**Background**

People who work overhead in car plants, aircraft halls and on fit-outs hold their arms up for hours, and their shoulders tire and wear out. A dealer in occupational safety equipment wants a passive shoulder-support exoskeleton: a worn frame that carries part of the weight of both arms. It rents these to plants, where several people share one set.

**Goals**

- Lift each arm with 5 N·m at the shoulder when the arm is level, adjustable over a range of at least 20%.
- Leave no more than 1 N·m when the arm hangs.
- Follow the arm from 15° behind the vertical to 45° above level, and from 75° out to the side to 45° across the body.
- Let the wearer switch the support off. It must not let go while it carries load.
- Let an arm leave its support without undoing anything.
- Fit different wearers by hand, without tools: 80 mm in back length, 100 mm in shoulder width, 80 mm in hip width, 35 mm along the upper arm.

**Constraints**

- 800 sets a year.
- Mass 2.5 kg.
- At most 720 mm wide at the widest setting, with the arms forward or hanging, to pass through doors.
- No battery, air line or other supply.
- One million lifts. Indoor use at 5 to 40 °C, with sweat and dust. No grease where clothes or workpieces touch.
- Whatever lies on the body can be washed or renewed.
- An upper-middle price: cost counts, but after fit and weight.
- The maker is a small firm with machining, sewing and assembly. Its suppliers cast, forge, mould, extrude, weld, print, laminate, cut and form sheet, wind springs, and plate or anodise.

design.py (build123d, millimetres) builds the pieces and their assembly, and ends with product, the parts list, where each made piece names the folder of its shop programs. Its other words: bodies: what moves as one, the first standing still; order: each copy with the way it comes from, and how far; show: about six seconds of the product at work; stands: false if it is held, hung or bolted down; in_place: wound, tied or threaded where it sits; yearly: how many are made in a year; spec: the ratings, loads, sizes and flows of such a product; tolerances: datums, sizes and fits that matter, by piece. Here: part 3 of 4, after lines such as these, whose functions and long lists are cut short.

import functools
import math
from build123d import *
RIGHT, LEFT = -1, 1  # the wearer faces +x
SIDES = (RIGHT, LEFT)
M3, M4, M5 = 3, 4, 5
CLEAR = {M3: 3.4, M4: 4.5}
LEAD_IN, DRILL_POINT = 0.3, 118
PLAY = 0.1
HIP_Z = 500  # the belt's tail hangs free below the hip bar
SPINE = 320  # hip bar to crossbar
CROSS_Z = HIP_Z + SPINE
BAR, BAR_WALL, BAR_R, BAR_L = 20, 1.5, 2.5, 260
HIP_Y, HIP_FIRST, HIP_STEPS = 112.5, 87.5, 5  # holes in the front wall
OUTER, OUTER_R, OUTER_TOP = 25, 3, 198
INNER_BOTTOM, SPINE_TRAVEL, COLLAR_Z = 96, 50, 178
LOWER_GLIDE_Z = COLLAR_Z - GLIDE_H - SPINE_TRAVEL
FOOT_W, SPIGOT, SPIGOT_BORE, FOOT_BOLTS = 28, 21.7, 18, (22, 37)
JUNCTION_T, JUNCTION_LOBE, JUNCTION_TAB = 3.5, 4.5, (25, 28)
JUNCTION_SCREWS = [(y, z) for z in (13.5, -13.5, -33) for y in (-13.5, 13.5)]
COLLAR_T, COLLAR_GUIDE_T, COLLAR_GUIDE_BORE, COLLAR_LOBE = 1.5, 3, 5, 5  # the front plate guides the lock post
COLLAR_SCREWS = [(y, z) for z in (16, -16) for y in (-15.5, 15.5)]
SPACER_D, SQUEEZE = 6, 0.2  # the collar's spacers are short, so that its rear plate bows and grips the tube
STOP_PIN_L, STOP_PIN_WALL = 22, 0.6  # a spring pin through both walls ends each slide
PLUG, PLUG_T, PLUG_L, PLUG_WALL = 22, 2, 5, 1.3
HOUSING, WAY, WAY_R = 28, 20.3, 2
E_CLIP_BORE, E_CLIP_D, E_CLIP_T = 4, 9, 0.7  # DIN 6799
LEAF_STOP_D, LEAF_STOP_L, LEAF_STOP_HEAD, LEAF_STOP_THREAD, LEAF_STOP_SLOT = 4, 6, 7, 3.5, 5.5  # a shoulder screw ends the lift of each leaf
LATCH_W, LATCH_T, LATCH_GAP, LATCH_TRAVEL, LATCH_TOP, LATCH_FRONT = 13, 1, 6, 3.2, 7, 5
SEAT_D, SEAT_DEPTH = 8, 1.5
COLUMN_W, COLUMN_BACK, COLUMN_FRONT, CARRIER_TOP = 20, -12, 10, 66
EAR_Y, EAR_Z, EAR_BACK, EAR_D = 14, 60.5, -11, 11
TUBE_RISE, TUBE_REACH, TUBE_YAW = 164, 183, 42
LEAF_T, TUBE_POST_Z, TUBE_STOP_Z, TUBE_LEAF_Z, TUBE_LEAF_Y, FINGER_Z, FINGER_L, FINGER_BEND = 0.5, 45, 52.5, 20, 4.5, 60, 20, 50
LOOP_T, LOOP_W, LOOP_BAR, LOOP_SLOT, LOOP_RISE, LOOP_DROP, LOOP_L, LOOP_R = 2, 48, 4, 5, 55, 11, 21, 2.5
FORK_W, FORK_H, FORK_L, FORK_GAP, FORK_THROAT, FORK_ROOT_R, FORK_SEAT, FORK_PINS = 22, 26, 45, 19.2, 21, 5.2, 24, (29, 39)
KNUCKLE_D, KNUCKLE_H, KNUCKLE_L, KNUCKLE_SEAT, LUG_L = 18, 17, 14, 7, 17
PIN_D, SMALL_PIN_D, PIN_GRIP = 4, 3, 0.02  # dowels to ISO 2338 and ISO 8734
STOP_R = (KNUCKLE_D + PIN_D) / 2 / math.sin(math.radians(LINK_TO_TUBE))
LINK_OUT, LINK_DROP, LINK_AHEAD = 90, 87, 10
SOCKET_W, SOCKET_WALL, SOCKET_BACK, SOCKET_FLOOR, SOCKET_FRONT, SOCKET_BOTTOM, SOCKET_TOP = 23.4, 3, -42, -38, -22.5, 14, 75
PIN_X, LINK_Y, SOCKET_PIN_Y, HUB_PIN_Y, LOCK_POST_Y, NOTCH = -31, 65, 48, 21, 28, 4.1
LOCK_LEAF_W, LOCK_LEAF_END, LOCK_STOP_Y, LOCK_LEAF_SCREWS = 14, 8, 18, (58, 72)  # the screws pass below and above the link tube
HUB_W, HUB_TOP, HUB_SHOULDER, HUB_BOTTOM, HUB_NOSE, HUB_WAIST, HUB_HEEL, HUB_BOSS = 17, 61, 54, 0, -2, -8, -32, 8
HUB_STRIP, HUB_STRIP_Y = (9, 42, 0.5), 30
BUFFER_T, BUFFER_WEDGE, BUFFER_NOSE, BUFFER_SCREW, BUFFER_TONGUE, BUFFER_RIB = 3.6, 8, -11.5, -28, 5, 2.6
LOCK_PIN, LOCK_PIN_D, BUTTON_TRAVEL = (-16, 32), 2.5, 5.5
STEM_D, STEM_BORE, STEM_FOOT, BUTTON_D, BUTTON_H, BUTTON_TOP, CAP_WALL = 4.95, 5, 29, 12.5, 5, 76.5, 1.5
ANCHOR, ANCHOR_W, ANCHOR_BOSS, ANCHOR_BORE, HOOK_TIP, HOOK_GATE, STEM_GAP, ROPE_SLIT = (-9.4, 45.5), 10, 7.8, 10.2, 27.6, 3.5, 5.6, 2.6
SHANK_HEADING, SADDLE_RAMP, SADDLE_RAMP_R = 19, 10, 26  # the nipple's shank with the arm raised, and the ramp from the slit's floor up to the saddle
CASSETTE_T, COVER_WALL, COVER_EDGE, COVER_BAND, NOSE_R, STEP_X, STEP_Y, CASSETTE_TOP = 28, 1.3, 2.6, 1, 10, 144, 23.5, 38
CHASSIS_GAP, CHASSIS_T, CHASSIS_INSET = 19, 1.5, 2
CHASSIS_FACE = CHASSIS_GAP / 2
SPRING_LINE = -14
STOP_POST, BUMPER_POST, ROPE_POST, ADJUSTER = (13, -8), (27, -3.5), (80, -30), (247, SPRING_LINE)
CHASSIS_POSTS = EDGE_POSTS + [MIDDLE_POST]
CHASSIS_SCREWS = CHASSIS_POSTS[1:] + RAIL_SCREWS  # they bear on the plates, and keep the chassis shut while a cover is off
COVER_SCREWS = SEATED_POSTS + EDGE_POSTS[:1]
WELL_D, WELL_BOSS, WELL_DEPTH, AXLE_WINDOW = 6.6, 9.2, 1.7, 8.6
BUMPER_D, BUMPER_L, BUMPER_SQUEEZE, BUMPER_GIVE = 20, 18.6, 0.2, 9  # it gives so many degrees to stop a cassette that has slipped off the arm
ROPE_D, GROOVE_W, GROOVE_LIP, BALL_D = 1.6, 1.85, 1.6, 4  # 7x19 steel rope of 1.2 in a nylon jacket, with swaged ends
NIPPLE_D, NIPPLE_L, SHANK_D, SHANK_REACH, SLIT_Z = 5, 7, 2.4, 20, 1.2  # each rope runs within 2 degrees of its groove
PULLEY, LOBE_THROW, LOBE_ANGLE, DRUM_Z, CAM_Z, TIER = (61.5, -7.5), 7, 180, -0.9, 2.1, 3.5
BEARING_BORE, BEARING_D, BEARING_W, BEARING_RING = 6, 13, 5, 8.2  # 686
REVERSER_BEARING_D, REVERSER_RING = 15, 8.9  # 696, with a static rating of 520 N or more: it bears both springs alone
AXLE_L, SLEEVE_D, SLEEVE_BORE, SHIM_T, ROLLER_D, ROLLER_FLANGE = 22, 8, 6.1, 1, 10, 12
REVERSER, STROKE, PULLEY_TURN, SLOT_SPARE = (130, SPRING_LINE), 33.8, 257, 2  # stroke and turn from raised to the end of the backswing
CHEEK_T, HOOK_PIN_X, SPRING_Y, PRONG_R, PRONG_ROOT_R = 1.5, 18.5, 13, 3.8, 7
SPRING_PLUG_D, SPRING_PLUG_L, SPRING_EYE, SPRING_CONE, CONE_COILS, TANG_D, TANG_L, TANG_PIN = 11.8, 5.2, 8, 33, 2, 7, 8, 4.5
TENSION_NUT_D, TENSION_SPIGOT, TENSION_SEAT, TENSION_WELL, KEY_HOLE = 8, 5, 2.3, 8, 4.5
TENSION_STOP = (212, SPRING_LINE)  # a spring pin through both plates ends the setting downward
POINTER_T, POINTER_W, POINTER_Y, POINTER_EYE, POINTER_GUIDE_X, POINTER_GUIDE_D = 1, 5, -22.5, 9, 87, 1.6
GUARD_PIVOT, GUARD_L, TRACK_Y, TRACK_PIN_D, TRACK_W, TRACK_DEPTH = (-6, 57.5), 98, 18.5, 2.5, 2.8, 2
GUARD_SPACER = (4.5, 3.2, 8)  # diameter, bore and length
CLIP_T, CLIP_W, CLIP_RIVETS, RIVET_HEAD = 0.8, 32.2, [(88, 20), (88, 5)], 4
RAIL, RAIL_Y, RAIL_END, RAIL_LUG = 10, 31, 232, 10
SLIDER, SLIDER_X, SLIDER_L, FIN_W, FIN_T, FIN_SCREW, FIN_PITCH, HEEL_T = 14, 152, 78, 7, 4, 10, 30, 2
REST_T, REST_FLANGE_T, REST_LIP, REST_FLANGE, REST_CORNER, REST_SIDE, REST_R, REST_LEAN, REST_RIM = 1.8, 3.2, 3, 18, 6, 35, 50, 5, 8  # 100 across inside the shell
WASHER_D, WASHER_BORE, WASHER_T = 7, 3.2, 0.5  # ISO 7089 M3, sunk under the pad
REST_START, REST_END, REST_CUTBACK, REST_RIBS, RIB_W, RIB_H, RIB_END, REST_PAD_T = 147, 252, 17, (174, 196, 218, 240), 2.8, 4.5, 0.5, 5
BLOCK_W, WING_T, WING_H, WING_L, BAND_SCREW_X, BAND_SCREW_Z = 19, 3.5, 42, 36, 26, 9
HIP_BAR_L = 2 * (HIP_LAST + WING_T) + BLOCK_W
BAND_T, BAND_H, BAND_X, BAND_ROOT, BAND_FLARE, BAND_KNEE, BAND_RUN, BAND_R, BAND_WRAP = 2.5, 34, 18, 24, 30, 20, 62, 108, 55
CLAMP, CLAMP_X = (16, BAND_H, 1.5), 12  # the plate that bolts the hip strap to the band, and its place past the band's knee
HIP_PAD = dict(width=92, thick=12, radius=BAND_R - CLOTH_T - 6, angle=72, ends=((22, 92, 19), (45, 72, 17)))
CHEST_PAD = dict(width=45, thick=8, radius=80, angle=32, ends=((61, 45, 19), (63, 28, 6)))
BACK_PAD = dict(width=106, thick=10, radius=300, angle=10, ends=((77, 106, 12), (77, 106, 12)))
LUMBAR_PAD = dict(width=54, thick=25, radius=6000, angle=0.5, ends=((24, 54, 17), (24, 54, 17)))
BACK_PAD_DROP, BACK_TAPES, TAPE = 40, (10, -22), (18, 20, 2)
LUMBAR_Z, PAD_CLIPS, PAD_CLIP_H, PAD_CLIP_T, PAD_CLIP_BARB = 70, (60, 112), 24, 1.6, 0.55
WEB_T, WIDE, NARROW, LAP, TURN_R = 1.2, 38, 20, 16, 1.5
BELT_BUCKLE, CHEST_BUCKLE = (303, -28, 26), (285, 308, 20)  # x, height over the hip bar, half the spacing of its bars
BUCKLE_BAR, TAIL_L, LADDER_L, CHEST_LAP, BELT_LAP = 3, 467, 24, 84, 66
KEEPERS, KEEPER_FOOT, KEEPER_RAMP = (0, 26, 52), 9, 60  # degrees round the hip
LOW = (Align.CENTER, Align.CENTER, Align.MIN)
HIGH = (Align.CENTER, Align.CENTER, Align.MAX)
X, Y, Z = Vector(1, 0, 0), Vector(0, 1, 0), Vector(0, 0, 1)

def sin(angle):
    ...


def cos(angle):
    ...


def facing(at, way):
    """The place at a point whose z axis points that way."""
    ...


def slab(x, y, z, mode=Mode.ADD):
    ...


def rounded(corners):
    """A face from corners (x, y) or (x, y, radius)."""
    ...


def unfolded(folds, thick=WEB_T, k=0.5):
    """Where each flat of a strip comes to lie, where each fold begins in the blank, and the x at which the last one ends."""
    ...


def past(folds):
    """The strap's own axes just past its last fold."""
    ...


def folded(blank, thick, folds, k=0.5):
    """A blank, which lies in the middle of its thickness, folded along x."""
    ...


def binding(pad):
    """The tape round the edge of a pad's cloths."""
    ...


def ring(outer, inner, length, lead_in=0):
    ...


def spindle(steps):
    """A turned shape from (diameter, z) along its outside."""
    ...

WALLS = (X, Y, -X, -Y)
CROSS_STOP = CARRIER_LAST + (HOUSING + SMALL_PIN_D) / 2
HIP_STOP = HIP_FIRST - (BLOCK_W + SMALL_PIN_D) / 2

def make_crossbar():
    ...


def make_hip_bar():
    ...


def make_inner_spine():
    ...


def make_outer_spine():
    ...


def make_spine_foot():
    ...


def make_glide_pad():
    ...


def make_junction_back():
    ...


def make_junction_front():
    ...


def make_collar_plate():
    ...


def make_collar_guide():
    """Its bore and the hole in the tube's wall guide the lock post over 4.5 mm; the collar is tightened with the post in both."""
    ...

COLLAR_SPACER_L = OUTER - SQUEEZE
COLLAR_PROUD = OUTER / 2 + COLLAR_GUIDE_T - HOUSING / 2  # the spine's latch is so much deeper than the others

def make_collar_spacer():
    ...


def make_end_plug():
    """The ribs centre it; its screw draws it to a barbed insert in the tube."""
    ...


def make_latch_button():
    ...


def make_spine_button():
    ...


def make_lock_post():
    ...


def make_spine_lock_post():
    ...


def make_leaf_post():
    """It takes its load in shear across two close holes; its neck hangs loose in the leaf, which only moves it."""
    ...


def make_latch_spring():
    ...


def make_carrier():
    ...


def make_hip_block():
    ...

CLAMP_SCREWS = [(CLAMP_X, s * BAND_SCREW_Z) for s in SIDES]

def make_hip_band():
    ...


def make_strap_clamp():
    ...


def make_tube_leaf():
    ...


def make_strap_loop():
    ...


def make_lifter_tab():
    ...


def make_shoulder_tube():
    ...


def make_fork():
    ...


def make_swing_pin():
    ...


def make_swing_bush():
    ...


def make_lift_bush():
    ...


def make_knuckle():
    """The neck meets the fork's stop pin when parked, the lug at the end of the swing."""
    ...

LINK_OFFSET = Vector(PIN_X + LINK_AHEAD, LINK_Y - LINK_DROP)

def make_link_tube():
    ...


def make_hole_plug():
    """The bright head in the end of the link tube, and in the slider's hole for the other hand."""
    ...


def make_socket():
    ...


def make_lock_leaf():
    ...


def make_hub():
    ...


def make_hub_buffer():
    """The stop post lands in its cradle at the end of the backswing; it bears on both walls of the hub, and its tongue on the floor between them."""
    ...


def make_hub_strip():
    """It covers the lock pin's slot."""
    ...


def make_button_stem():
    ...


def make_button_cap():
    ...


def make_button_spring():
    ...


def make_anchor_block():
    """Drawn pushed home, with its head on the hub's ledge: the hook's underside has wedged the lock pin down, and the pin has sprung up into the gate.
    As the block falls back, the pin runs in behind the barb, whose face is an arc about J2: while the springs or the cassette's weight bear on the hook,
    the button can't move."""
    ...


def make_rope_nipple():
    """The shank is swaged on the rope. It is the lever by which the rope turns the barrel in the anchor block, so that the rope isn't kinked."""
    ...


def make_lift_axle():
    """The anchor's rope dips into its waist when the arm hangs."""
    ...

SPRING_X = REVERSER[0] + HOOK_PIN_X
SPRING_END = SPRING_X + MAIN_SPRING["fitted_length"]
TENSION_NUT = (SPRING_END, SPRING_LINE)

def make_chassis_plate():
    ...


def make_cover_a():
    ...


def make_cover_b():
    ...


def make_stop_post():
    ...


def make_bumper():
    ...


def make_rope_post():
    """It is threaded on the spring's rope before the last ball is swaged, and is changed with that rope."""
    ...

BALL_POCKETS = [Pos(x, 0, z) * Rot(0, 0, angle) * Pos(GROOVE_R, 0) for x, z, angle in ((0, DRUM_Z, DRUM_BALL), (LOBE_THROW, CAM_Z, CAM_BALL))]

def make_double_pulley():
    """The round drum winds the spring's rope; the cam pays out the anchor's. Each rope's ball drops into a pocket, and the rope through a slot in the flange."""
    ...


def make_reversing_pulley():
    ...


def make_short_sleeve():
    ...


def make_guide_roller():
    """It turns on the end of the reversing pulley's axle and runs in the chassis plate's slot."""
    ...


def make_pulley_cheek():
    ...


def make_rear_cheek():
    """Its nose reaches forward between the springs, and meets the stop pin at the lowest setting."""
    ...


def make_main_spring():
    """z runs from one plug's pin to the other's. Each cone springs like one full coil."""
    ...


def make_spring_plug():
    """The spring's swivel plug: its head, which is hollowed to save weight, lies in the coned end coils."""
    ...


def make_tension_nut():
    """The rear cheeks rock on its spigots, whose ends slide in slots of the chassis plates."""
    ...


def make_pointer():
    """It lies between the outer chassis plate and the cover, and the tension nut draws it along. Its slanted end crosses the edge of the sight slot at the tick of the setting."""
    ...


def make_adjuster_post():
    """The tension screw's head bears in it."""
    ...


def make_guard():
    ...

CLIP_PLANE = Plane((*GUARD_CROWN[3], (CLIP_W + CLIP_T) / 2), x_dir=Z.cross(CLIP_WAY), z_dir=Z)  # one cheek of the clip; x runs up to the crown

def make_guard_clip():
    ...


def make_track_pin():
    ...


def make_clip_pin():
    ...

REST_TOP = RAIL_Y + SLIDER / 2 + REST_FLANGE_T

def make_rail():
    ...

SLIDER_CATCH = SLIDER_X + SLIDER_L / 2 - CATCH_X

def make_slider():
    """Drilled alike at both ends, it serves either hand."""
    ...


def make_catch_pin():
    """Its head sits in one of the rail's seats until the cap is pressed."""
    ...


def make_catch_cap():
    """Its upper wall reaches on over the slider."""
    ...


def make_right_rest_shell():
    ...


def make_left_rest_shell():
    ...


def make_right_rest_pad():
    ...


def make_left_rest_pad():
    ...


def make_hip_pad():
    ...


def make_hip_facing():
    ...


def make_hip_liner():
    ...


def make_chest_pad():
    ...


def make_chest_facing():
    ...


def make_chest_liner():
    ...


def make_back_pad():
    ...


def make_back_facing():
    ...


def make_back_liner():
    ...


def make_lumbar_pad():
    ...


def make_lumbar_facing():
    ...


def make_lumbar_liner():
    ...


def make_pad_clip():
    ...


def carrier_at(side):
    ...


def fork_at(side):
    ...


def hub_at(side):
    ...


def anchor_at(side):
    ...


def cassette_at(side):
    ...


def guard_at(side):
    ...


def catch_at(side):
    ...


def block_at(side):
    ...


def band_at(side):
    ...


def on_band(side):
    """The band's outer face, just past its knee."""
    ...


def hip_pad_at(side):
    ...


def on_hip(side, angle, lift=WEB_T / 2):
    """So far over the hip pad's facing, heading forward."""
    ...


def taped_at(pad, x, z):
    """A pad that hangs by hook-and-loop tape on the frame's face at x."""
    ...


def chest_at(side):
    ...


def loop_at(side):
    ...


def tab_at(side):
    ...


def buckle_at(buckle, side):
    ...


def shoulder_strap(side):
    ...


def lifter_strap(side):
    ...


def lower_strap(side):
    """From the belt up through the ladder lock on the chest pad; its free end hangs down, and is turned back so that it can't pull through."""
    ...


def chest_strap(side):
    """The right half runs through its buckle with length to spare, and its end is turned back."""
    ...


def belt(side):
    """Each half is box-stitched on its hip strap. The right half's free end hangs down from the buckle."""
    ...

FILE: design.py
def hip_strap_flat():
    """It passes the belt's pull to the band: x runs from the band's knee under the clamp and the keepers, off the band's tip and onto the pad."""
    radius, step = BAND_R + BAND_T, HIP_PAD["angle"] - BAND_WRAP
    tip = (BAND_R - radius * cos(step) - TURN_R * (1 - cos(step))) / sin(step)
    folds = [(BAND_RUN, -BAND_WRAP, radius, 0), (tip, -step, TURN_R, 0)]
    with BuildSketch() as blank:
        Rectangle(unfolded(folds)[2] + BELT_LAP, WIDE, align=(Align.MIN, Align.CENTER))
        with Locations(CLAMP_SCREWS):
            Circle(CLEAR[M4] / 2, mode=Mode.SUBTRACT)
    return blank.face(), WEB_T, folds


def keeper_flat():
    """A loop across band and hip strap, bar-tacked to the pad at both ends."""
    ramp = (BAND_T + WEB_T - (2 * TURN_R + WEB_T) * (1 - cos(KEEPER_RAMP))) / sin(KEEPER_RAMP)
    folds = [(run, way * KEEPER_RAMP, TURN_R, 0) for run, way in ((KEEPER_FOOT, 1), (ramp, -1), (WIDE, -1), (ramp, 1))]
    end = unfolded(folds)[2] + KEEPER_FOOT
    return rounded([(0, -NARROW / 2), (end, -NARROW / 2), (end, NARROW / 2), (0, NARROW / 2)]), WEB_T, folds


def keeper_at(side, angle):
    span = past(keeper_flat()[2]).position.X + KEEPER_FOOT
    return on_hip(side, angle) * Rot(0, 0, 90) * Pos(-span / 2, 0)


def make_right_shoulder_strap():
    return folded(*shoulder_strap(RIGHT)[1:])


def make_left_shoulder_strap():
    return folded(*shoulder_strap(LEFT)[1:])


def make_right_lifter_strap():
    return folded(*lifter_strap(RIGHT)[1:])


def make_left_lifter_strap():
    return folded(*lifter_strap(LEFT)[1:])


def make_right_lower_strap():
    return folded(*lower_strap(RIGHT)[1:])


def make_left_lower_strap():
    return folded(*lower_strap(LEFT)[1:])


def make_right_chest_strap():
    return folded(*chest_strap(RIGHT)[1:])


def make_left_chest_strap():
    return folded(*chest_strap(LEFT)[1:])


def make_right_belt():
    return folded(*belt(RIGHT)[1:])


def make_left_belt():
    return folded(*belt(LEFT)[1:])


def make_hip_strap():
    return folded(*hip_strap_flat())


def make_keeper():
    return folded(*keeper_flat())


# ---------------------------------------------------------------- Standard parts
BUTTON_HEADS = {M3: (5.7, 1.65, 2), M4: (7.6, 2.2, 2.5), M5: (9.5, 2.75, 3)}  # ISO 7380: diameter, height, key
LOCK_NUTS = {M4: (7, 3.2, 5)}  # ISO 10511: across flats, hexagon, height


@functools.cache
def button_screw(d, length):
    head, height, key = BUTTON_HEADS[d]
    with BuildPart() as screw:
        with BuildSketch(Plane.XZ):
            with BuildLine():
                Polyline((0.3 * head, height), (0, height), (0, -length), (d / 2, -length), (d / 2, 0), (head / 2, 0), (head / 2, 0.15 * height))
                RadiusArc((0.3 * head, height), (head / 2, 0.15 * height), 0.6 * head)
            make_face()
        revolve(axis=Axis.Z)
        with BuildSketch(Plane.XY.offset(height)):
            RegularPolygon(key / 2, 6, major_radius=False)
        extrude(amount=-0.6 * height, mode=Mode.SUBTRACT)
    return screw.part


@functools.cache
def socket_screw(key, *steps):
    """A screw from (diameter, z) along its outside, tip first."""
    with BuildPart() as screw:
        add(spindle(steps))
        chamfer(screw.edges().sort_by(Axis.Z)[-1], LEAD_IN)
        with BuildSketch(Plane.XY.offset(steps[-1][1])):
            RegularPolygon(key / 2, 6, major_radius=False)
        extrude(amount=-0.75 * key, mode=Mode.SUBTRACT)
    return screw.part


def cap_screw(length):  # ISO 4762 M4
    return socket_screw(3, (M4, -length), (M4, 0), (7, 0), (7, 4))


def make_leaf_stop():
    return socket_screw(2, (M3, -LEAF_STOP_THREAD), (M3, 0), (LEAF_STOP_D, 0), (LEAF_STOP_D, LEAF_STOP_L), (LEAF_STOP_HEAD, LEAF_STOP_L), (LEAF_STOP_HEAD, LEAF_STOP_L + 3))


def make_post_clip():
    with BuildPart() as clip:
        add(ring(E_CLIP_D, E_CLIP_BORE, E_CLIP_T))
        slab((0, E_CLIP_D), (-0.4 * E_CLIP_BORE, 0.4 * E_CLIP_BORE), (0, E_CLIP_T), Mode.SUBTRACT)
    return clip.part


@functools.cache
def lock_nut(d):
    flats, hexagon, height = LOCK_NUTS[d]
    with BuildPart() as nut:
        with BuildSketch():
            RegularPolygon(flats / 2, 6, major_radius=False)
        extrude(amount=hexagon)
        Cylinder(0.46 * flats, height, align=LOW)
        Hole(d / 2)
    return nut.part


@functools.cache
def dowel(d, length):
    return ring(d, 0, length, d / 10)


def make_stop_pin():
    return ring(SMALL_PIN_D + PIN_GRIP, SMALL_PIN_D - 2 * STOP_PIN_WALL, STOP_PIN_L, LEAD_IN)


def make_tube_insert():
    with BuildPart() as insert:
        Cylinder(3.5, 5, align=HIGH)
        for angle in (0, 90):
            Box(BAR - 2 * BAR_WALL + 0.04, 10, 0.5, rotation=(0, 0, angle), align=HIGH)
        Hole(M4 / 2)
    return insert.part


def side_release_buckle(width, bars, side):
    """The left half is the housing, the right half has the prongs."""
    with BuildPart() as buckle:
        with BuildSketch() as outline:
            RectangleRounded(2 * bars + 6, width + 8, 4)
            with GridLocations(0, width + 20, 1, 2):
                Circle(9, mode=Mode.SUBTRACT)
        extrude(amount=4.5, both=True)
        chamfer(buckle.edges().filter_by(Plane.XY), 1)
        with GridLocations(2 * bars, 0, 2, 1):
            Box(10, width + 1, 10, mode=Mode.SUBTRACT)
            Cylinder(BUCKLE_BAR / 2, width + 2, rotation=(90, 0, 0))
        joint_x = 8 - bars
        split(bisect_by=Plane.YZ.offset(joint_x), keep=Keep.TOP if side == LEFT else Keep.BOTTOM)
        with BuildSketch():
            with Locations((joint_x, 0)):
                Rectangle(bars - 3, width, align=(Align.MIN, Align.CENTER))
            RectangleRounded(10, outline.sketch.bounding_box().size.Y, 2)
            if side == RIGHT:
                with GridLocations(0, width / 2, 1, 2):
                    Rectangle(2 * bars, width / 4, mode=Mode.SUBTRACT)
        extrude(amount=2.5, both=True, mode=Mode.SUBTRACT if side == LEFT else Mode.ADD)
    return buckle.part


def make_ladder_lock():
    """The webbing passes under the bar at x = 0 and comes back over it."""
    with BuildPart() as lock:
        with BuildSketch():
            RectangleRounded(LADDER_L, NARROW + 7, 2.5)
        extrude(amount=8)
        slab((-LADDER_L, LADDER_L / 4), (-NARROW / 2 - 0.5, NARROW / 2 + 0.5), (0, 2 * WEB_T + BUCKLE_BAR), Mode.SUBTRACT)
        Box(LADDER_L / 2, NARROW + 1, LADDER_L, mode=Mode.SUBTRACT)
        with Locations(Z * (WEB_T + BUCKLE_BAR / 2)):
            Cylinder(BUCKLE_BAR / 2, NARROW + 2, rotation=(90, 0, 0))
    return lock.part


def make_strap_slider():
    """The frame that keeps the chest strap square on its pad."""
    with BuildPart() as frame:
        with BuildSketch():
            RectangleRounded(LADDER_L, NARROW + 9, 2.5)
            RectangleRounded(LADDER_L - 6, NARROW + 1, 1, mode=Mode.SUBTRACT)
        extrude(amount=4)
        slab((-LADDER_L, LADDER_L), (-NARROW / 2 - 0.5, NARROW / 2 + 0.5), (0, WEB_T), Mode.SUBTRACT)
    return frame.part


LATCHES = [carrier_at(s) for s in SIDES] + [Pos(0, s * HIP_Y, HIP_Z) for s in SIDES] + [Pos(0, 0, HIP_Z + COLLAR_Z) * Rot(90, 0, 0)]
LATCH_FACES = [place * Pos(X * (HOUSING / 2 + deeper)) for place, deeper in zip(LATCHES, (0, 0, 0, 0, COLLAR_PROUD))]
LATCH_NAMES = ["right width latch", "left width latch", "right hip latch", "left hip latch", "spine latch"]


def both(place, *spots):
    """Those spots on the right side, then on the left."""
    return [place(side) * spot for side in SIDES for spot in spots or [Location()]]


def across(at, half):
    """A place on each face, looking outward."""
    return [facing((*at, s * half), Z * s) for s in SIDES]


def rearward(x, z):
    """A plate's place: across the back, its thickness forward of x."""
    return Plane((x, 0, z), x_dir=Y, z_dir=X).location


def glides(z, half, way):
    return [Plane(wall * half + Z * (HIP_Z + z), x_dir=Z, z_dir=wall * way).location for wall in WALLS]


def knuckle_at(side):
    return hub_at(side) * Plane((-LINK_AHEAD, LINK_DROP, side * LINK_OUT), x_dir=-Z * side, z_dir=-Y * side).location


def link_tube_at(side):
    return hub_at(side) * Plane((-LINK_AHEAD, LINK_DROP, side * (LINK_OUT - KNUCKLE_SEAT)), x_dir=-Z * side, z_dir=(-Z * side).cross(LINK_OFFSET)).location


def slider_at(side):
    return cassette_at(side) * Plane((SLIDER_X + SLIDER_L / 2, RAIL_Y, 0), x_dir=Y, z_dir=X * side).location

def rest_pad_at(side):
    return cassette_at(side) * Plane((REST_START + 2, REST_TOP + REST_PAD_T / 2, -side * REST_LIP), x_dir=Z * side, z_dir=Y).location


def ladder_lock_at(strap):
    place, _, _, folds = strap
    turn = [fold[1:3] for fold in folds].index((180, TURN_R))
    return place * past(folds[:turn]) * Pos(folds[turn][0], 0, -WEB_T / 2)


def strap_slider_at(side):
    place, _, _, folds = chest_strap(side)
    return place * past(folds) * Pos(CHEST_LAP - 15, 0, -WEB_T / 2)


def spring_ends(x, way):
    return [Plane((x, SPRING_LINE + s * SPRING_Y, 0), x_dir=Y, z_dir=way).location for s in SIDES]


def bar_ends(beyond):
    return [Plane((0, s * (length / 2 + beyond), z), x_dir=X, z_dir=Y * s).location for length, z in ((BAR_L, CROSS_Z), (HIP_BAR_L, HIP_Z)) for s in SIDES]


if __name__ == "__main__":
    def at(places, piece):
        return [place * piece for place in places]

    hip = Pos(0, 0, HIP_Z)
    bearings = both(cassette_at, Pos(*PULLEY, -BEARING_W), Pos(*PULLEY))
    reverser_bearings = both(cassette_at, Pos(*REVERSER, -BEARING_W / 2))
    back = taped_at(BACK_PAD, BAR / 2 + JUNCTION_T, CROSS_Z - BACK_PAD_DROP)
    lumbar = taped_at(LUMBAR_PAD, OUTER / 2 + PAD_CLIP_T, HIP_Z + LUMBAR_Z) * Rot(90, 0, 0)
    tapes = [rearward(BAR / 2 + JUNCTION_T, CROSS_Z + z) for z in BACK_TAPES] + [hip * rearward(OUTER / 2 + PAD_CLIP_T, z) for z in PAD_CLIPS]
    buttons = [p * Plane(X * (LATCH_T / 2 + E_CLIP_T), x_dir=-Z, z_dir=X).location for p in LATCH_FACES]
    lock_posts = [p * facing((0, 0, 0), -X) for p in LATCH_FACES]
    assembly = Compound(children=[
        hip * Rot(90, 0, 0) * make_hip_bar(),  # Hip bar-1
        hip * make_spine_foot(),  # Spine foot-1
        hip * make_outer_spine(),  # Outer spine-1
        hip * make_inner_spine(),  # Inner spine-1
        Pos(0, 0, CROSS_Z) * Rot(90, 0, 0) * make_crossbar(),  # Crossbar-1
        *at(glides(COLLAR_Z, OUTER / 2 - BAR_WALL, 1) + glides(LOWER_GLIDE_Z, BAR / 2, -1), make_glide_pad()),  # Glide pad
        *at([hip * facing((0, -OUTER / 2, z), -Y) for z in FOOT_BOLTS] + [hip * facing(-X * OUTER / 2, -X)], button_screw(M4, 35)),  # Foot screw
        *at([hip * facing((0, OUTER / 2, z), Y) for z in FOOT_BOLTS] + [hip * facing(X * OUTER / 2, X)], lock_nut(M4)),  # Foot nut
        rearward(-BAR / 2 - JUNCTION_T, CROSS_Z) * make_junction_back(),  # Junction back-1
        Rot(0, 0, 180) * rearward(-BAR / 2 - JUNCTION_T, CROSS_Z) * make_junction_front(),  # Junction front-1
        *at([facing((-BAR / 2 - JUNCTION_T, y, CROSS_Z + z), -X) for y, z in JUNCTION_SCREWS], button_screw(M3, 20)),  # Junction screw
        hip * rearward(-HOUSING / 2, COLLAR_Z) * make_collar_plate(),  # Collar plate-1
        hip * rearward(OUTER / 2, COLLAR_Z) * make_collar_guide(),  # Collar guide-1
        *at([hip * rearward(-COLLAR_SPACER_L / 2, COLLAR_Z) * Pos(p) for p in COLLAR_SCREWS], make_collar_spacer()),  # Collar spacer
        *at([hip * facing((-HOUSING / 2, y, COLLAR_Z + z), -X) for y, z in COLLAR_SCREWS], button_screw(M3, 6)),  # Collar screw
        *at([hip * facing((OUTER / 2 + COLLAR_GUIDE_T, y, COLLAR_Z + z), X) for y, z in COLLAR_SCREWS], button_screw(M3, 8)),  # Collar guide screw
        *at(bar_ends(0), make_end_plug()),  # End plug
        *at(bar_ends(-PLUG_L), make_tube_insert()),  # Tube insert
        *at(bar_ends(PLUG_T), button_screw(M4, 12)),  # Plug screw
        *at([facing((-BAR / 2, s * y, z), X) for y, z in ((CROSS_STOP, CROSS_Z), (HIP_STOP, HIP_Z)) for s in SIDES], make_stop_pin()),  # Stop pin
        *at(both(cassette_at, Pos(*TENSION_STOP, -STOP_PIN_L / 2)), make_stop_pin()),  # Stop pin
        *at(buttons[:4], make_latch_button()),  # Latch button
        buttons[4] * make_spine_button(),  # Spine button-1
        *at([p * facing(X * (SEAT_DEPTH - HOUSING / 2), -X) for p in LATCHES] + both(catch_at, Pos(Z * SLIDER / 2)), make_latch_spring()),  # Latch spring
        *at(lock_posts[:4], make_lock_post()),  # Lock post
        lock_posts[4] * make_spine_lock_post(),  # Spine lock post-1
        *at([p * Plane((0, 0, 0), x_dir=-Z, z_dir=X).location for p in LATCH_FACES], make_post_clip()),  # Post clip
        *at(both(carrier_at, facing((COLUMN_BACK, 0, TUBE_POST_Z), X)) + both(hub_at, facing((SOCKET_BACK, LOCK_POST_Y, 0), X)), make_leaf_post()),  # Leaf post
        *at(both(carrier_at, facing((COLUMN_BACK, 0, TUBE_STOP_Z), -X)) + both(hub_at, facing((SOCKET_BACK, LOCK_STOP_Y, 0), -X)), make_leaf_stop()),  # Leaf stop
        *at(both(block_at), make_hip_block()),  # Hip block
        *at(both(band_at), make_hip_band()),  # Hip band
        *at(both(block_at, *[facing((BAND_SCREW_X, BLOCK_W / 2 + WING_T, s * BAND_SCREW_Z), Y) for s in SIDES]), button_screw(M4, 14)),  # Band screw
        *at(both(block_at, *[facing((BAND_SCREW_X, BLOCK_W / 2 - BAND_T, s * BAND_SCREW_Z), -Y) for s in SIDES]), lock_nut(M4)),  # Band nut
        *at(both(carrier_at), make_carrier()),  # Carrier
        *at(both(carrier_at, Plane((COLUMN_BACK - LEAF_T / 2, 0, TUBE_LEAF_Z), x_dir=Z, z_dir=-X).location), make_tube_leaf()),  # Tube leaf
        *at(both(carrier_at, *[facing((COLUMN_BACK - LEAF_T, s * TUBE_LEAF_Y, TUBE_LEAF_Z), -X) for s in SIDES]), button_screw(M3, 6)),  # Tube leaf screw
        *at(both(loop_at), make_strap_loop()),  # Strap loop
        *at(both(carrier_at, *[facing((EAR_BACK, s * EAR_Y, EAR_Z), -X) for s in SIDES]), cap_screw(30)),  # Loop screw
        *at(both(carrier_at, *[rearward(COLUMN_FRONT + LOOP_T, EAR_Z) * Pos(s * EAR_Y, 0) for s in SIDES]), lock_nut(M4)),  # Loop nut
        *at([carrier_at(s) * Rot(0, 0, s * TUBE_YAW) for s in SIDES], make_shoulder_tube()),  # Shoulder tube
        *at(both(fork_at), make_fork()),  # Fork
        *at(both(fork_at, *[facing((-x, -FORK_W / 2, 0), Y) for x in FORK_PINS]), dowel(SMALL_PIN_D, FORK_W)),  # Fork pin
        *at(both(fork_at, Pos(-STOP_R, 0, -FORK_H / 2)), dowel(PIN_D, FORK_H)),  # Swing stop
        *at(both(fork_at, Pos(Z * FORK_H / 2)), make_swing_pin()),  # Swing pin
        *at(both(tab_at), make_lifter_tab()),  # Lifter tab
        *at(both(fork_at, facing(-Z * (FORK_H / 2 + LOOP_T), -Z)), ring(15, 5.3, 1.2)),  # Swing washer
        *at(both(fork_at, facing(-Z * (FORK_H / 2 + LOOP_T + 1.2), -Z)), button_screw(M5, 8)),  # Swing screw
        *at(both(knuckle_at), make_knuckle()),  # Knuckle
        *at(both(knuckle_at, *[facing(Z * s * KNUCKLE_H / 2, -Z * s) for s in SIDES]), make_swing_bush()),  # Swing bush
        *at(both(link_tube_at), make_link_tube()),  # Link tube
        *at(both(hub_at), make_socket()),  # Socket
        *at([hub_at(s) * facing((PIN_X, LINK_Y, -s * SOCKET_W / 2), Z * s) for s in SIDES], make_hole_plug()),  # Hole plug
        *at(both(hub_at, Pos(PIN_X, SOCKET_PIN_Y, -11)), dowel(PIN_D, 22)),  # Socket pin
        *at(both(hub_at, Plane(X * SOCKET_BACK, x_dir=Z, z_dir=-X).location), make_lock_leaf()),  # Lock leaf
        *at(both(hub_at, *[facing((SOCKET_BACK - LEAF_T, y, 0), -X) for y in LOCK_LEAF_SCREWS]), button_screw(M3, 4)),  # Lock leaf screw
        *at(both(hub_at), make_hub()),  # Hub
        *at(both(hub_at, Pos(PIN_X, HUB_PIN_Y, -11)), dowel(PIN_D, 22)),  # Hub pin
        *at(both(hub_at, Pos(LOCK_PIN[0], HUB_STRIP_Y, (HUB_W + HUB_STRIP[2]) / 2)), make_hub_strip()),  # Hub strip
        *at(both(hub_at, Plane(Y * HUB_BOTTOM, x_dir=X, z_dir=Y).location), make_hub_buffer()),  # Hub buffer
        *at(both(hub_at, facing((BUFFER_SCREW, HUB_BOTTOM - BUFFER_T + WELL_DEPTH, 0), -Y)), button_screw(M3, 8)),  # Buffer screw
        *at(both(hub_at, Plane((LOCK_PIN[0], STEM_FOOT, 0), x_dir=X, z_dir=Y).location), make_button_stem()),  # Button stem
        *at(both(hub_at, facing((LOCK_PIN[0], BUTTON_TOP - BUTTON_H, 0), Y)), make_button_cap()),  # Button cap
        *at(both(hub_at, facing((LOCK_PIN[0], HUB_TOP, 0), Y)), make_button_spring()),  # Button spring
        *at(both(hub_at, Pos(*LOCK_PIN, -8)), dowel(LOCK_PIN_D, 16)),  # Lock pin
        *at(both(anchor_at), make_anchor_block()),  # Anchor block
        *at(both(anchor_at, Pos(*ANCHOR, SLIT_Z) * Rot(0, 0, SHANK_HEADING)), make_rope_nipple()),  # Rope nipple
        *at(both(cassette_at), make_lift_axle()),  # Lift axle
        *at(both(cassette_at, *across((0, 0), CHASSIS_FACE + CHASSIS_T)), button_screw(M4, 5)),  # Axle screw
        *at(both(hub_at, *across((0, 0), -HUB_W / 2)), make_lift_bush()),  # Lift bush
        *at(both(cassette_at, Pos(-Z * (CHASSIS_FACE + CHASSIS_T)), Pos(Z * CHASSIS_FACE)), make_chassis_plate()),  # Chassis plate
        *at(both(cassette_at), make_cover_a()),  # Cover A
        *at(both(cassette_at), make_cover_b()),  # Cover B
        *at(both(cassette_at, Pos(STOP_POST), Pos(BUMPER_POST)), make_stop_post()),  # Stop post
        *at(both(cassette_at, Pos(ROPE_POST)), make_rope_post()),  # Rope post
        *at(both(cassette_at, *[Pos(*p, -CHASSIS_FACE) for p in CHASSIS_POSTS]), ring(SPACER_D, M3, CHASSIS_GAP, LEAD_IN)),  # Chassis post
        *at(both(cassette_at, *[across(p, CHASSIS_FACE + CHASSIS_T)[n] for n in (0, 1) for p in CHASSIS_SCREWS]), button_screw(M3, 6)),  # Chassis screw
        *at(both(cassette_at, *[across(p, CASSETTE_T / 2 - WELL_DEPTH)[n] for n in (0, 1) for p in COVER_SCREWS]), button_screw(M3, 8)),  # Cover screw
        *at(both(cassette_at, Pos(*BUMPER_POST, -BUMPER_L / 2)), make_bumper()),  # Bumper
        *at(both(cassette_at, Pos(PULLEY) * Rot(0, 0, LOBE_ANGLE)), make_double_pulley()),  # Double pulley
        *at(both(cassette_at, *[Pos(PULLEY) * Rot(0, 0, LOBE_ANGLE) * p for p in BALL_POCKETS], Pos(ROPE_POST) * Pos(-BALL_D / 2, 0)), Sphere(BALL_D / 2)),  # Rope ball
        *at(both(cassette_at, Pos(REVERSER)), make_reversing_pulley()),  # Reversing pulley
        *at(bearings, ring(BEARING_RING, BEARING_BORE, BEARING_W)),  # Inner ring
        *at(bearings, ring(BEARING_D, BEARING_RING + 0.4, BEARING_W, 0.15)),  # Outer ring
        *at(reverser_bearings, ring(REVERSER_RING, BEARING_BORE, BEARING_W)),  # Reverser inner ring
        *at(reverser_bearings, ring(REVERSER_BEARING_D, REVERSER_RING + 0.4, BEARING_W, LEAD_IN)),  # Reverser outer ring
        *at(both(cassette_at, *[Pos(*p, -AXLE_L / 2) for p in (PULLEY, REVERSER)]), dowel(BEARING_BORE, AXLE_L)),  # Pulley axle
        *at(both(cassette_at, *across(PULLEY, BEARING_W)), make_short_sleeve()),  # Short sleeve
        *at(both(cassette_at, *across(REVERSER, BEARING_W)), make_guide_roller()),  # Guide roller
        *at(both(cassette_at, *across(REVERSER, BEARING_W / 2)), ring(SLEEVE_D, SLEEVE_BORE, SHIM_T)),  # Bearing shim
        *at(both(cassette_at, Pos(*REVERSER, -BEARING_W), Pos(*REVERSER, BEARING_W - CHEEK_T)), make_pulley_cheek()),  # Pulley cheek
        *at(both(cassette_at, *[Pos(REVERSER) * Pos(HOOK_PIN_X, s * SPRING_Y, -BEARING_W) for s in SIDES]), dowel(SMALL_PIN_D, 2 * BEARING_W)),  # Hook pin
        *at(both(cassette_at, *spring_ends(SPRING_X, X)), make_main_spring()),  # Main spring
        *at(both(cassette_at, *spring_ends(SPRING_X + TANG_PIN, X), *spring_ends(SPRING_END - TANG_PIN, -X)), make_spring_plug()),  # Spring plug
        *at(both(cassette_at, Pos(*TENSION_NUT, -BEARING_W), Pos(*TENSION_NUT, BEARING_W - CHEEK_T)), make_rear_cheek()),  # Rear cheek
        *at(both(cassette_at, *[Pos(TENSION_NUT) * Pos(0, s * SPRING_Y, -BEARING_W) for s in SIDES]), dowel(SMALL_PIN_D, 2 * BEARING_W)),  # Rear pin
        *at(both(cassette_at, Pos(ADJUSTER)), make_adjuster_post()),  # Adjuster post
        *at(both(cassette_at, Pos(ADJUSTER) * facing(X * TENSION_SEAT, X)), button_screw(M4, 30)),  # Tension screw
        *at(both(cassette_at, Pos(TENSION_NUT)), make_tension_nut()),  # Tension nut
        *at([cassette_at(s) * Pos(Z * (-s * (CHASSIS_FACE + CHASSIS_T + PLAY + POINTER_T / 2) - POINTER_T / 2)) for s in SIDES], make_pointer()),  # Pointer
        *at(both(guard_at), make_guard()),  # Guard
        *at(both(guard_at, CLIP_PLANE.location), make_guard_clip()),  # Guard clip
        *at(both(guard_at, *across((0, 0), HUB_W / 2 + GUARD_SPACER[2])), button_screw(M3, 14)),  # Guard screw
        *at(both(guard_at, *across((0, 0), HUB_W / 2)), ring(*GUARD_SPACER)),  # Guard spacer
        *at(both(guard_at, *across((GUARD_L, 0), -CLIP_W / 2 - CLIP_T)), make_track_pin()),  # Track pin
        *at(both(guard_at, *[spot for p in CLIP_RIVETS for spot in across(p, -CLIP_W / 2 - CLIP_T)]), make_clip_pin()),  # Clip pin
        *at(both(cassette_at), make_rail()),  # Rail
        *at(both(slider_at), make_slider()),  # Slider
        *at(both(catch_at), make_catch_pin()),  # Catch pin
        *at(both(catch_at), make_catch_cap()),  # Catch cap
        *at([slider_at(s) * facing((0, -SLIDER / 2, s * SLIDER_CATCH), Y) for s in SIDES], make_hole_plug()),  # Hole plug
        *at(both(slider_at, *[facing((SLIDER / 2 + REST_FLANGE_T - WASHER_T, FIN_SCREW, n * FIN_PITCH), X) for n in (-1, 0, 1)]), ring(WASHER_D, WASHER_BORE, WASHER_T)),  # Rest washer
        *at(both(slider_at, *[facing((SLIDER / 2 + REST_FLANGE_T, FIN_SCREW, n * FIN_PITCH), X) for n in (-1, 0, 1)]), button_screw(M3, 8)),  # Rest screw
        cassette_at(RIGHT) * make_right_rest_shell(),  # Right rest shell-1
        cassette_at(LEFT) * make_left_rest_shell(),  # Left rest shell-1
        rest_pad_at(RIGHT) * make_right_rest_pad(),  # Right rest pad-1
        rest_pad_at(LEFT) * make_left_rest_pad(),  # Left rest pad-1
        *at(both(hip_pad_at), make_hip_pad()),  # Hip pad
        *at(both(hip_pad_at), make_hip_facing()),  # Hip facing
        *at(both(hip_pad_at), make_hip_liner()),  # Hip liner
        *at(both(hip_pad_at), binding(HIP_PAD)),  # Hip binding
        *at(both(on_band, Pos(Z * WEB_T / 2)), make_hip_strap()),  # Hip strap
        *at(both(on_band, Pos(CLAMP_X, 0, WEB_T)), make_strap_clamp()),  # Strap clamp
        *at(both(on_band, *[Pos(*p, WEB_T + CLAMP[2]) for p in CLAMP_SCREWS]), button_screw(M4, 12)),  # Clamp screw
        *at(both(on_band, *[facing((*p, -BAND_T), -Z) for p in CLAMP_SCREWS]), lock_nut(M4)),  # Clamp nut
        *at([keeper_at(s, angle) for s in SIDES for angle in KEEPERS], make_keeper()),  # Keeper
        *at(both(chest_at), make_chest_pad()),  # Chest pad
        *at(both(chest_at), make_chest_facing()),  # Chest facing
        *at(both(chest_at), make_chest_liner()),  # Chest liner
        *at(both(chest_at), binding(CHEST_PAD)),  # Chest binding
        back * make_back_pad(),  # Back pad-1
        back * make_back_facing(),  # Back facing-1
        back * make_back_liner(),  # Back liner-1
        back * binding(BACK_PAD),  # Back binding-1
        lumbar * make_lumbar_pad(),  # Lumbar pad-1
        lumbar * make_lumbar_facing(),  # Lumbar facing-1
        lumbar * make_lumbar_liner(),  # Lumbar liner-1
        lumbar * binding(LUMBAR_PAD),  # Lumbar binding-1
        *at(tapes, Box(*TAPE, align=LOW)),  # Hook tape
        *at([place * Pos(Z * TAPE[2]) for place in tapes], Box(*TAPE, align=LOW)),  # Loop tape
        *at([hip * Pos(Z * z) for z in PAD_CLIPS], make_pad_clip()),  # Pad clip
        shoulder_strap(RIGHT)[0] * make_right_shoulder_strap(),  # Right shoulder strap-1
        shoulder_strap(LEFT)[0] * make_left_shoulder_strap(),  # Left shoulder strap-1
        lifter_strap(RIGHT)[0] * make_right_lifter_strap(),  # Right lifter strap-1
        lifter_strap(LEFT)[0] * make_left_lifter_strap(),  # Left lifter strap-1
        lower_strap(RIGHT)[0] * make_right_lower_strap(),  # Right lower strap-1
        lower_strap(LEFT)[0] * make_left_lower_strap(),  # Left lower strap-1
        chest_strap(RIGHT)[0] * make_right_chest_strap(),  # Right chest strap-1
        chest_strap(LEFT)[0] * make_left_chest_strap(),  # Left chest strap-1
        belt(RIGHT)[0] * make_right_belt(),  # Right belt-1
        belt(LEFT)[0] * make_left_belt(),  # Left belt-1
        *at([ladder_lock_at(strap(s)) for s in SIDES for strap in (lifter_strap, lower_strap)], make_ladder_lock()),  # Ladder lock
        *at(both(strap_slider_at), make_strap_slider()),  # Strap slider
        buckle_at(CHEST_BUCKLE, LEFT) * side_release_buckle(NARROW, CHEST_BUCKLE[2], LEFT),  # Chest buckle-1
        buckle_at(CHEST_BUCKLE, LEFT) * side_release_buckle(NARROW, CHEST_BUCKLE[2], RIGHT),  # Chest buckle prongs-1
        buckle_at(BELT_BUCKLE, LEFT) * side_release_buckle(WIDE, BELT_BUCKLE[2], LEFT),  # Belt buckle-1
        buckle_at(BELT_BUCKLE, LEFT) * side_release_buckle(WIDE, BELT_BUCKLE[2], RIGHT),  # Belt buckle prongs-1
    ])


# ---------------------------------------------------------------- The product
BLACK, ORANGE, BRIGHT = "#1d1e20 anodised", "#f07c1c plastic", "stainless steel"
MADE = [
    ("aluminium 6061-T6", BLACK, "Hip bar, Crossbar, Inner spine, Outer spine, Spine foot, Junction back, Junction front, Collar plate, Collar guide, Collar spacer, Hip block, Carrier, "
                                 "Shoulder tube, Fork, Knuckle, Link tube, Socket, Hub, Slider, Strap clamp"),
    ("aluminium 6061-T6", "#55585c anodised", "Rail"),
    ("aluminium 6061-T6", "aluminium", "Chassis plate, Double pulley, Pulley cheek, Rear cheek, Pointer"),
    ("aluminium 7075-T6", "aluminium", "Stop post, Rope post, Adjuster post"),
    ("aluminium 7075-T6", BLACK, "Anchor block"),
    ("aluminium 5052-H32", BLACK, "Hip band, Strap loop, Lifter tab"),
    ("stainless steel 304", BRIGHT, "Latch button, Spine button, Guard clip"),
    ("stainless steel 303", BRIGHT, "Lock post, Spine lock post, Leaf post, Spring plug, Swing pin, Lift axle, Button stem, Hole plug, Track pin, Clip pin, Catch pin"),
    ("brass C360", "brass", "Tension nut"),
    ("stainless spring steel 301", BRIGHT, "Tube leaf, Lock leaf"),
    ("spring steel", "spring steel", "Main spring"),
    ("spring steel", "zinc steel", "Latch spring, Button spring"),
    ("acetal (POM)", "black plastic", "Glide pad, Lift bush, Reversing pulley, Short sleeve, Guide roller"),
    ("PC-ABS", "#505356 plastic", "Cover A, Cover B"),
    ("PC-ABS", "#45474b plastic", "Guard"),
    ("PA6-GF30", "black plastic", "Right rest shell, Left rest shell"),
    ("PA6", "black plastic", "End plug"),
    ("PA6", ORANGE, "Button cap, Catch cap, Hub buffer, Pad clip"),
    ("PET", ORANGE, "Hub strip"),
    ("TPU", "black rubber", "Bumper"),
    ("foam", "#19191b foam", "Hip pad, Chest pad, Back pad, Lumbar pad"),
    ("foam", "#2c2d31 fabric", "Right rest pad, Left rest pad"),
    ("fabric", "#202023 fabric", "Keeper, Right shoulder strap, Left shoulder strap, Right lifter strap, Left lifter strap, Right lower strap, Left lower strap, "
                                 "Right chest strap, Left chest strap, Right belt, Left belt"),
    ("fabric", "#19191b fabric", "Hip facing, Hip liner, Chest liner, Back facing, Back liner, Lumbar facing, Lumbar liner"),
    ("fabric", "#303033 fabric", "Hip strap, Chest facing"),
]
BOUGHT = {  # every screw without a lock nut has a locking patch
    "Foot screw": "ISO7380 M4x35", "Foot nut": "ISO10511 M4", "Band screw": "ISO7380 M4x14", "Band nut": "ISO10511 M4",
    "Clamp screw": "ISO7380 M4x12", "Clamp nut": "ISO10511 M4", "Collar guide screw": "ISO7380 M3x8",
    "Junction screw": "ISO7380 M3x20", "Collar screw": "ISO7380 M3x6", "Loop nut": "ISO10511 M4", "Chassis screw": "ISO7380 M3x6",
    "Plug screw": "ISO7380 M4x12", "Post clip": "DIN6799 4", "Tube leaf screw": "ISO7380 M3x6", "Loop screw": "ISO4762 M4x30",
    "Fork pin": "ISO2338 3x22", "Swing screw": "ISO7380 M5x8", "Socket pin": "ISO2338 4x22", "Lock leaf screw": "ISO7380 M3x4",
    "Hub pin": "ISO2338 4x22", "Buffer screw": "ISO7380 M3x8", "Axle screw": "ISO7380 M4x5", "Tension screw": "ISO7380 M4x30",
    "Cover screw": "ISO7380 M3x8", "Inner ring": "BEARING 686", "Outer ring": "BEARING 686", "Pulley axle": "ISO2338 6x22", "Hook pin": "ISO2338 3x10",
    "Rear pin": "ISO2338 3x10", "Guard screw": "ISO7380 M3x14", "Rest screw": "ISO7380 M3x8", "Rest washer": "ISO7089 M3",
    "Reverser inner ring": "BEARING 696", "Reverser outer ring": "BEARING 696",
}
PIECES = {name: {"folder": name.lower().replace(" ", "_"), "material": material, "finish": finish} for material, finish, names in MADE for name in names.split(", ")}
PIECES |= {name: {"bought": size} for name, size in BOUGHT.items()} | {
    "Swing bush": {"bought": "flanged dry bush ISO 3547, PTFE on a bronze back, 8 x 10 x 7.5", "material": "phosphor bronze", "finish": "bronze", "grams": 2.2},
    "Swing washer": {"bought": "large washer ISO 7093 M5", "material": "stainless steel 304", "finish": "blackened steel", "grams": 1.5},
    "Chassis post": {"bought": "round threaded spacer M3 x 19, 6 across", "material": "aluminium 6061-T6", "finish": "aluminium", "grams": 1.2,
                     "threads": [{"male": False, "d": M3, "pitch": 0.5, "from": [0, 0, 0], "to": [0, 0, CHASSIS_GAP]}]},
    "Rope ball": {"bought": "swage ball for 1.2 mm wire rope", "material": "stainless steel 316", "finish": BRIGHT, "grams": 0.2},
    "Rope nipple": {"bought": "barrel nipple 5 x 7 with a swage shank (T end) for 1.2 mm wire rope", "material": "stainless steel 304", "finish": BRIGHT, "grams": 1.7},
    "Leaf stop": {"bought": "shoulder screw M3, shoulder 4 x 6", "material": "stainless steel 304", "finish": BRIGHT, "grams": 1.6,
                  "threads": [{"male": True, "d": M3, "pitch": 0.5, "from": [0, 0, 0], "to": [0, 0, -LEAF_STOP_THREAD]}]},
    "Swing stop": {"bought": "hardened dowel pin ISO 8734 4 x 26", "material": "stainless steel 420", "finish": BRIGHT, "grams": 2.5},
    "Lock pin": {"bought": "hardened dowel pin ISO 8734 2.5 x 16", "material": "stainless steel 420", "finish": BRIGHT, "grams": 0.6},
    "Stop pin": {"bought": "slotted spring pin ISO 8752 3 x 22", "material": "spring steel", "finish": "blackened steel", "grams": 0.8},
    "Tube insert": {"bought": "barbed threaded insert M4 for 20 x 1.5 square tube", "material": "spring steel", "finish": "zinc steel", "grams": 1.9,
                    "threads": [{"male": False, "d": M4, "pitch": 0.7, "from": [0, 0, 0], "to": [0, 0, -5]}]},
    "Guard spacer": {"bought": "round spacer 3.2 x 4.5 x 8", "material": "aluminium 6061-T6", "finish": "aluminium", "grams": 0.2},

    "Bearing shim": {"bought": "bearing spacer ring 6 x 8 x 1", "material": "stainless steel 304", "finish": BRIGHT, "grams": 0.2},
    "Ladder lock": {"bought": "ladder lock for 20 mm webbing", "material": "acetal (POM)", "finish": "black plastic", "grams": 3},
    "Strap slider": {"bought": "slider for 20 mm webbing", "material": "acetal (POM)", "finish": "black plastic", "grams": 1.4},
    **{f"{pad} binding": {"bought": "knitted binding tape 20 mm, from the roll", "material": "fabric", "finish": "#2a2b2f fabric", "grams": grams}
       for pad, grams in (("Hip", 2.4), ("Chest", 1.8), ("Back", 2.7), ("Lumbar", 1.4))},
    **{name: {"bought": "hook-and-loop tape 20 mm, self-adhesive hook and sew-on loop", "material": "fabric", "finish": "#19191b fabric", "grams": 0.2} for name in ("Hook tape", "Loop tape")},
    **{name + half: {"bought": f"side-release buckle for {width} mm webbing", "material": "acetal (POM)", "finish": "black plastic", "grams": grams}
       for name, width, grams in (("Chest buckle", NARROW, 3.5), ("Belt buckle", WIDE, 10)) for half in ("", " prongs")},
}
for piece in ("Cover screw", "Chassis screw", "Axle screw", "Guard screw"):
    PIECES[piece]["finish"] = "blackened steel"
for piece in ("Junction screw", "Collar screw", "Collar guide screw", "Loop screw", "Plug screw", "Band screw", "Tube leaf screw", "Lock leaf screw"):
    PIECES[piece]["finish"] = BRIGHT
for piece in ("Tube leaf", "Lock leaf"):
    PIECES[piece]["flexible"] = True
PIECES["Main spring"]["set"] = True

LEAF_ROOT = LOCK_LEAF_SCREWS[0] - 3
LEAF_LIFT = math.degrees(math.atan((LEAF_STOP_L - LEAF_T) / (LEAF_ROOT - LOCK_STOP_Y + LEAF_STOP_HEAD / 2)))
POST_LIFT = 3.8  # the post is free of the hub at 2.5 and would leave its hole at 6.5


def copies(name, *numbers):
    return [f"{name}-{n}" for n in numbers]


def first(name, count):
    return copies(name, *range(1, count + 1))


def point(place, *at):
    return list((place * Pos(*at)).position)


def direction(place, way):
    return list((place * Pos(way)).position - place.position)


def put(names, way=None, travel=40):
    return {"put": [names] if isinstance(names, str) else names} | ({"from": list(way), "travel": travel} if way else {})


def joint(name, kind, on, moves, at, axis, span=None, **more):
    return {"name": name, "type": kind, "on": on, "moves": moves, "at": at, "axis": list(axis)} | ({"range": span} if span else {}) | more


def latch_pieces(n):
    return [*([f"Latch button-{n}", f"Lock post-{n}"] if n < 5 else ["Spine button-1", "Spine lock post-1"]), f"Post clip-{n}"]


def latch(n, on):
    """One push latch of the fit slides: its body, joint and spring."""
    name, place = LATCH_NAMES[n - 1], LATCHES[n - 1]
    return {
        "bodies": {name: latch_pieces(n)},
        "joints": [joint(name, "slide", on, name, point(place, HOUSING / 2 - 2, 0), X, [0, LATCH_TRAVEL])],
        "springs": [{"copy": f"Latch spring-{n}", "from": [on, point(place, SEAT_DEPTH - HOUSING / 2, 0)], "to": [name, point(place, -HOUSING / 2 - LATCH_GAP, 0)]}],
    }


def fit_latch(n):
    button, post, clip = latch_pieces(n)
    return [put(f"Latch spring-{n}", -X), put(button, direction(LATCHES[n - 1], -Z)), put(post, X), put(clip, direction(LATCHES[n - 1], Z), 20)]


def sew_pad(name, n, outward):
    """The steps that shut a pad in its cloths."""
    return [put(f"{name} liner-{n}"), put(f"{name} pad-{n}", outward), put(f"{name} facing-{n}", outward), {"put": [f"{name} binding-{n}"], "in_place": "wound"}]


def pad_joins(name, n):
    """Hot-melt bonds the cloths to the foam, which keeps them in shape; the binding is led round their edge and sewn through both."""
    foam, facing, liner, tape = (f"{name} {layer}-{n}" for layer in ("pad", "facing", "liner", "binding"))
    return [[facing, foam, "glue"], [liner, foam, "glue"], [facing, liner, "sew"], [tape, facing, "sew"], [tape, liner, "sew"]]


def hang_pad(name, *tapes):
    return [{"group": name, "steps": sew_pad(name, 1, -X) + [put([f"Loop tape-{n}", f"Hook tape-{n}"], -X) for n in tapes]}, put("@" + name, X)]


FRAME = {
    "bodies": {
        "hip frame": ["Hip bar-1"],
        "upper frame": ["Inner spine-1", "Crossbar-1", *copies("Glide pad", 5, 6, 7, 8), "Junction back-1", "Junction front-1",
                        "Back pad-1", "Back facing-1", "Back liner-1", "Back binding-1", *first("Hook tape", 2), *first("Loop tape", 2),
                        *first("Junction screw", 6), *first("Tube insert", 2), *first("End plug", 2), *first("Plug screw", 2), *first("Stop pin", 2)],
    },
    "joints": [joint("spine", "slide", "hip frame", "upper frame", [0, 0, HIP_Z + COLLAR_Z], Z, [-SPINE_TRAVEL, SPINE_TRAVEL],
                     after={"spine latch": LATCH_TRAVEL}, holds_by=["Spine lock post-1", "Inner spine-1"])],
    # Back and lumbar pad hang on hook-and-loop tape and come off for washing.
    "joins": [*[[f"Hook tape-{n}", on, "glue"] for n, on in enumerate(["Junction front-1"] * 2 + first("Pad clip", 2), 1)],
              *[[f"Loop tape-{n}", f"{pad} facing-1", "sew"] for n, pad in enumerate(["Back"] * 2 + ["Lumbar"] * 2, 1)],
              *pad_joins("Back", 1), *pad_joins("Lumbar", 1),
              *[[clip, "Outer spine-1", "snap"] for clip in first("Pad clip", 2)],
              *[[f"{piece}-{n}", "Crossbar-1" if n < 3 else "Hip bar-1", "press"] for piece in ("Tube insert", "Stop pin") for n in (1, 2, 3, 4)]],
    "order": [
        put("Outer spine-1"),
        *[{"put": [f"Glide pad-{n}"], "path": [list(-wall * 1.5), [0, 0, 40]]} for n, wall in enumerate(WALLS, 1)],
        {"group": "inner spine", "steps": [put("Inner spine-1"), *[put(f"Glide pad-{n}", wall) for n, wall in enumerate(WALLS, 5)]]},
        put("@inner spine", -Z, SPINE), put("Spine foot-1", -Z), put(first("Foot screw", 2), -Y), put(first("Foot nut", 2), Y),
        put("Hip bar-1", Y, BAR_L), put("Foot screw-3", -X), put("Foot nut-3", X),
        put("Collar plate-1", -X), put(first("Collar screw", 4), -X), put(first("Collar spacer", 4), X), put("Collar guide-1", X), put(first("Collar guide screw", 4), X), *fit_latch(5),
        put("Crossbar-1", Z), put("Junction back-1", -X), put("Junction front-1", X), put(first("Junction screw", 6), -X),
        put(copies("Stop pin", 3, 4), X), put(first("Pad clip", 2), X),
    ],
}
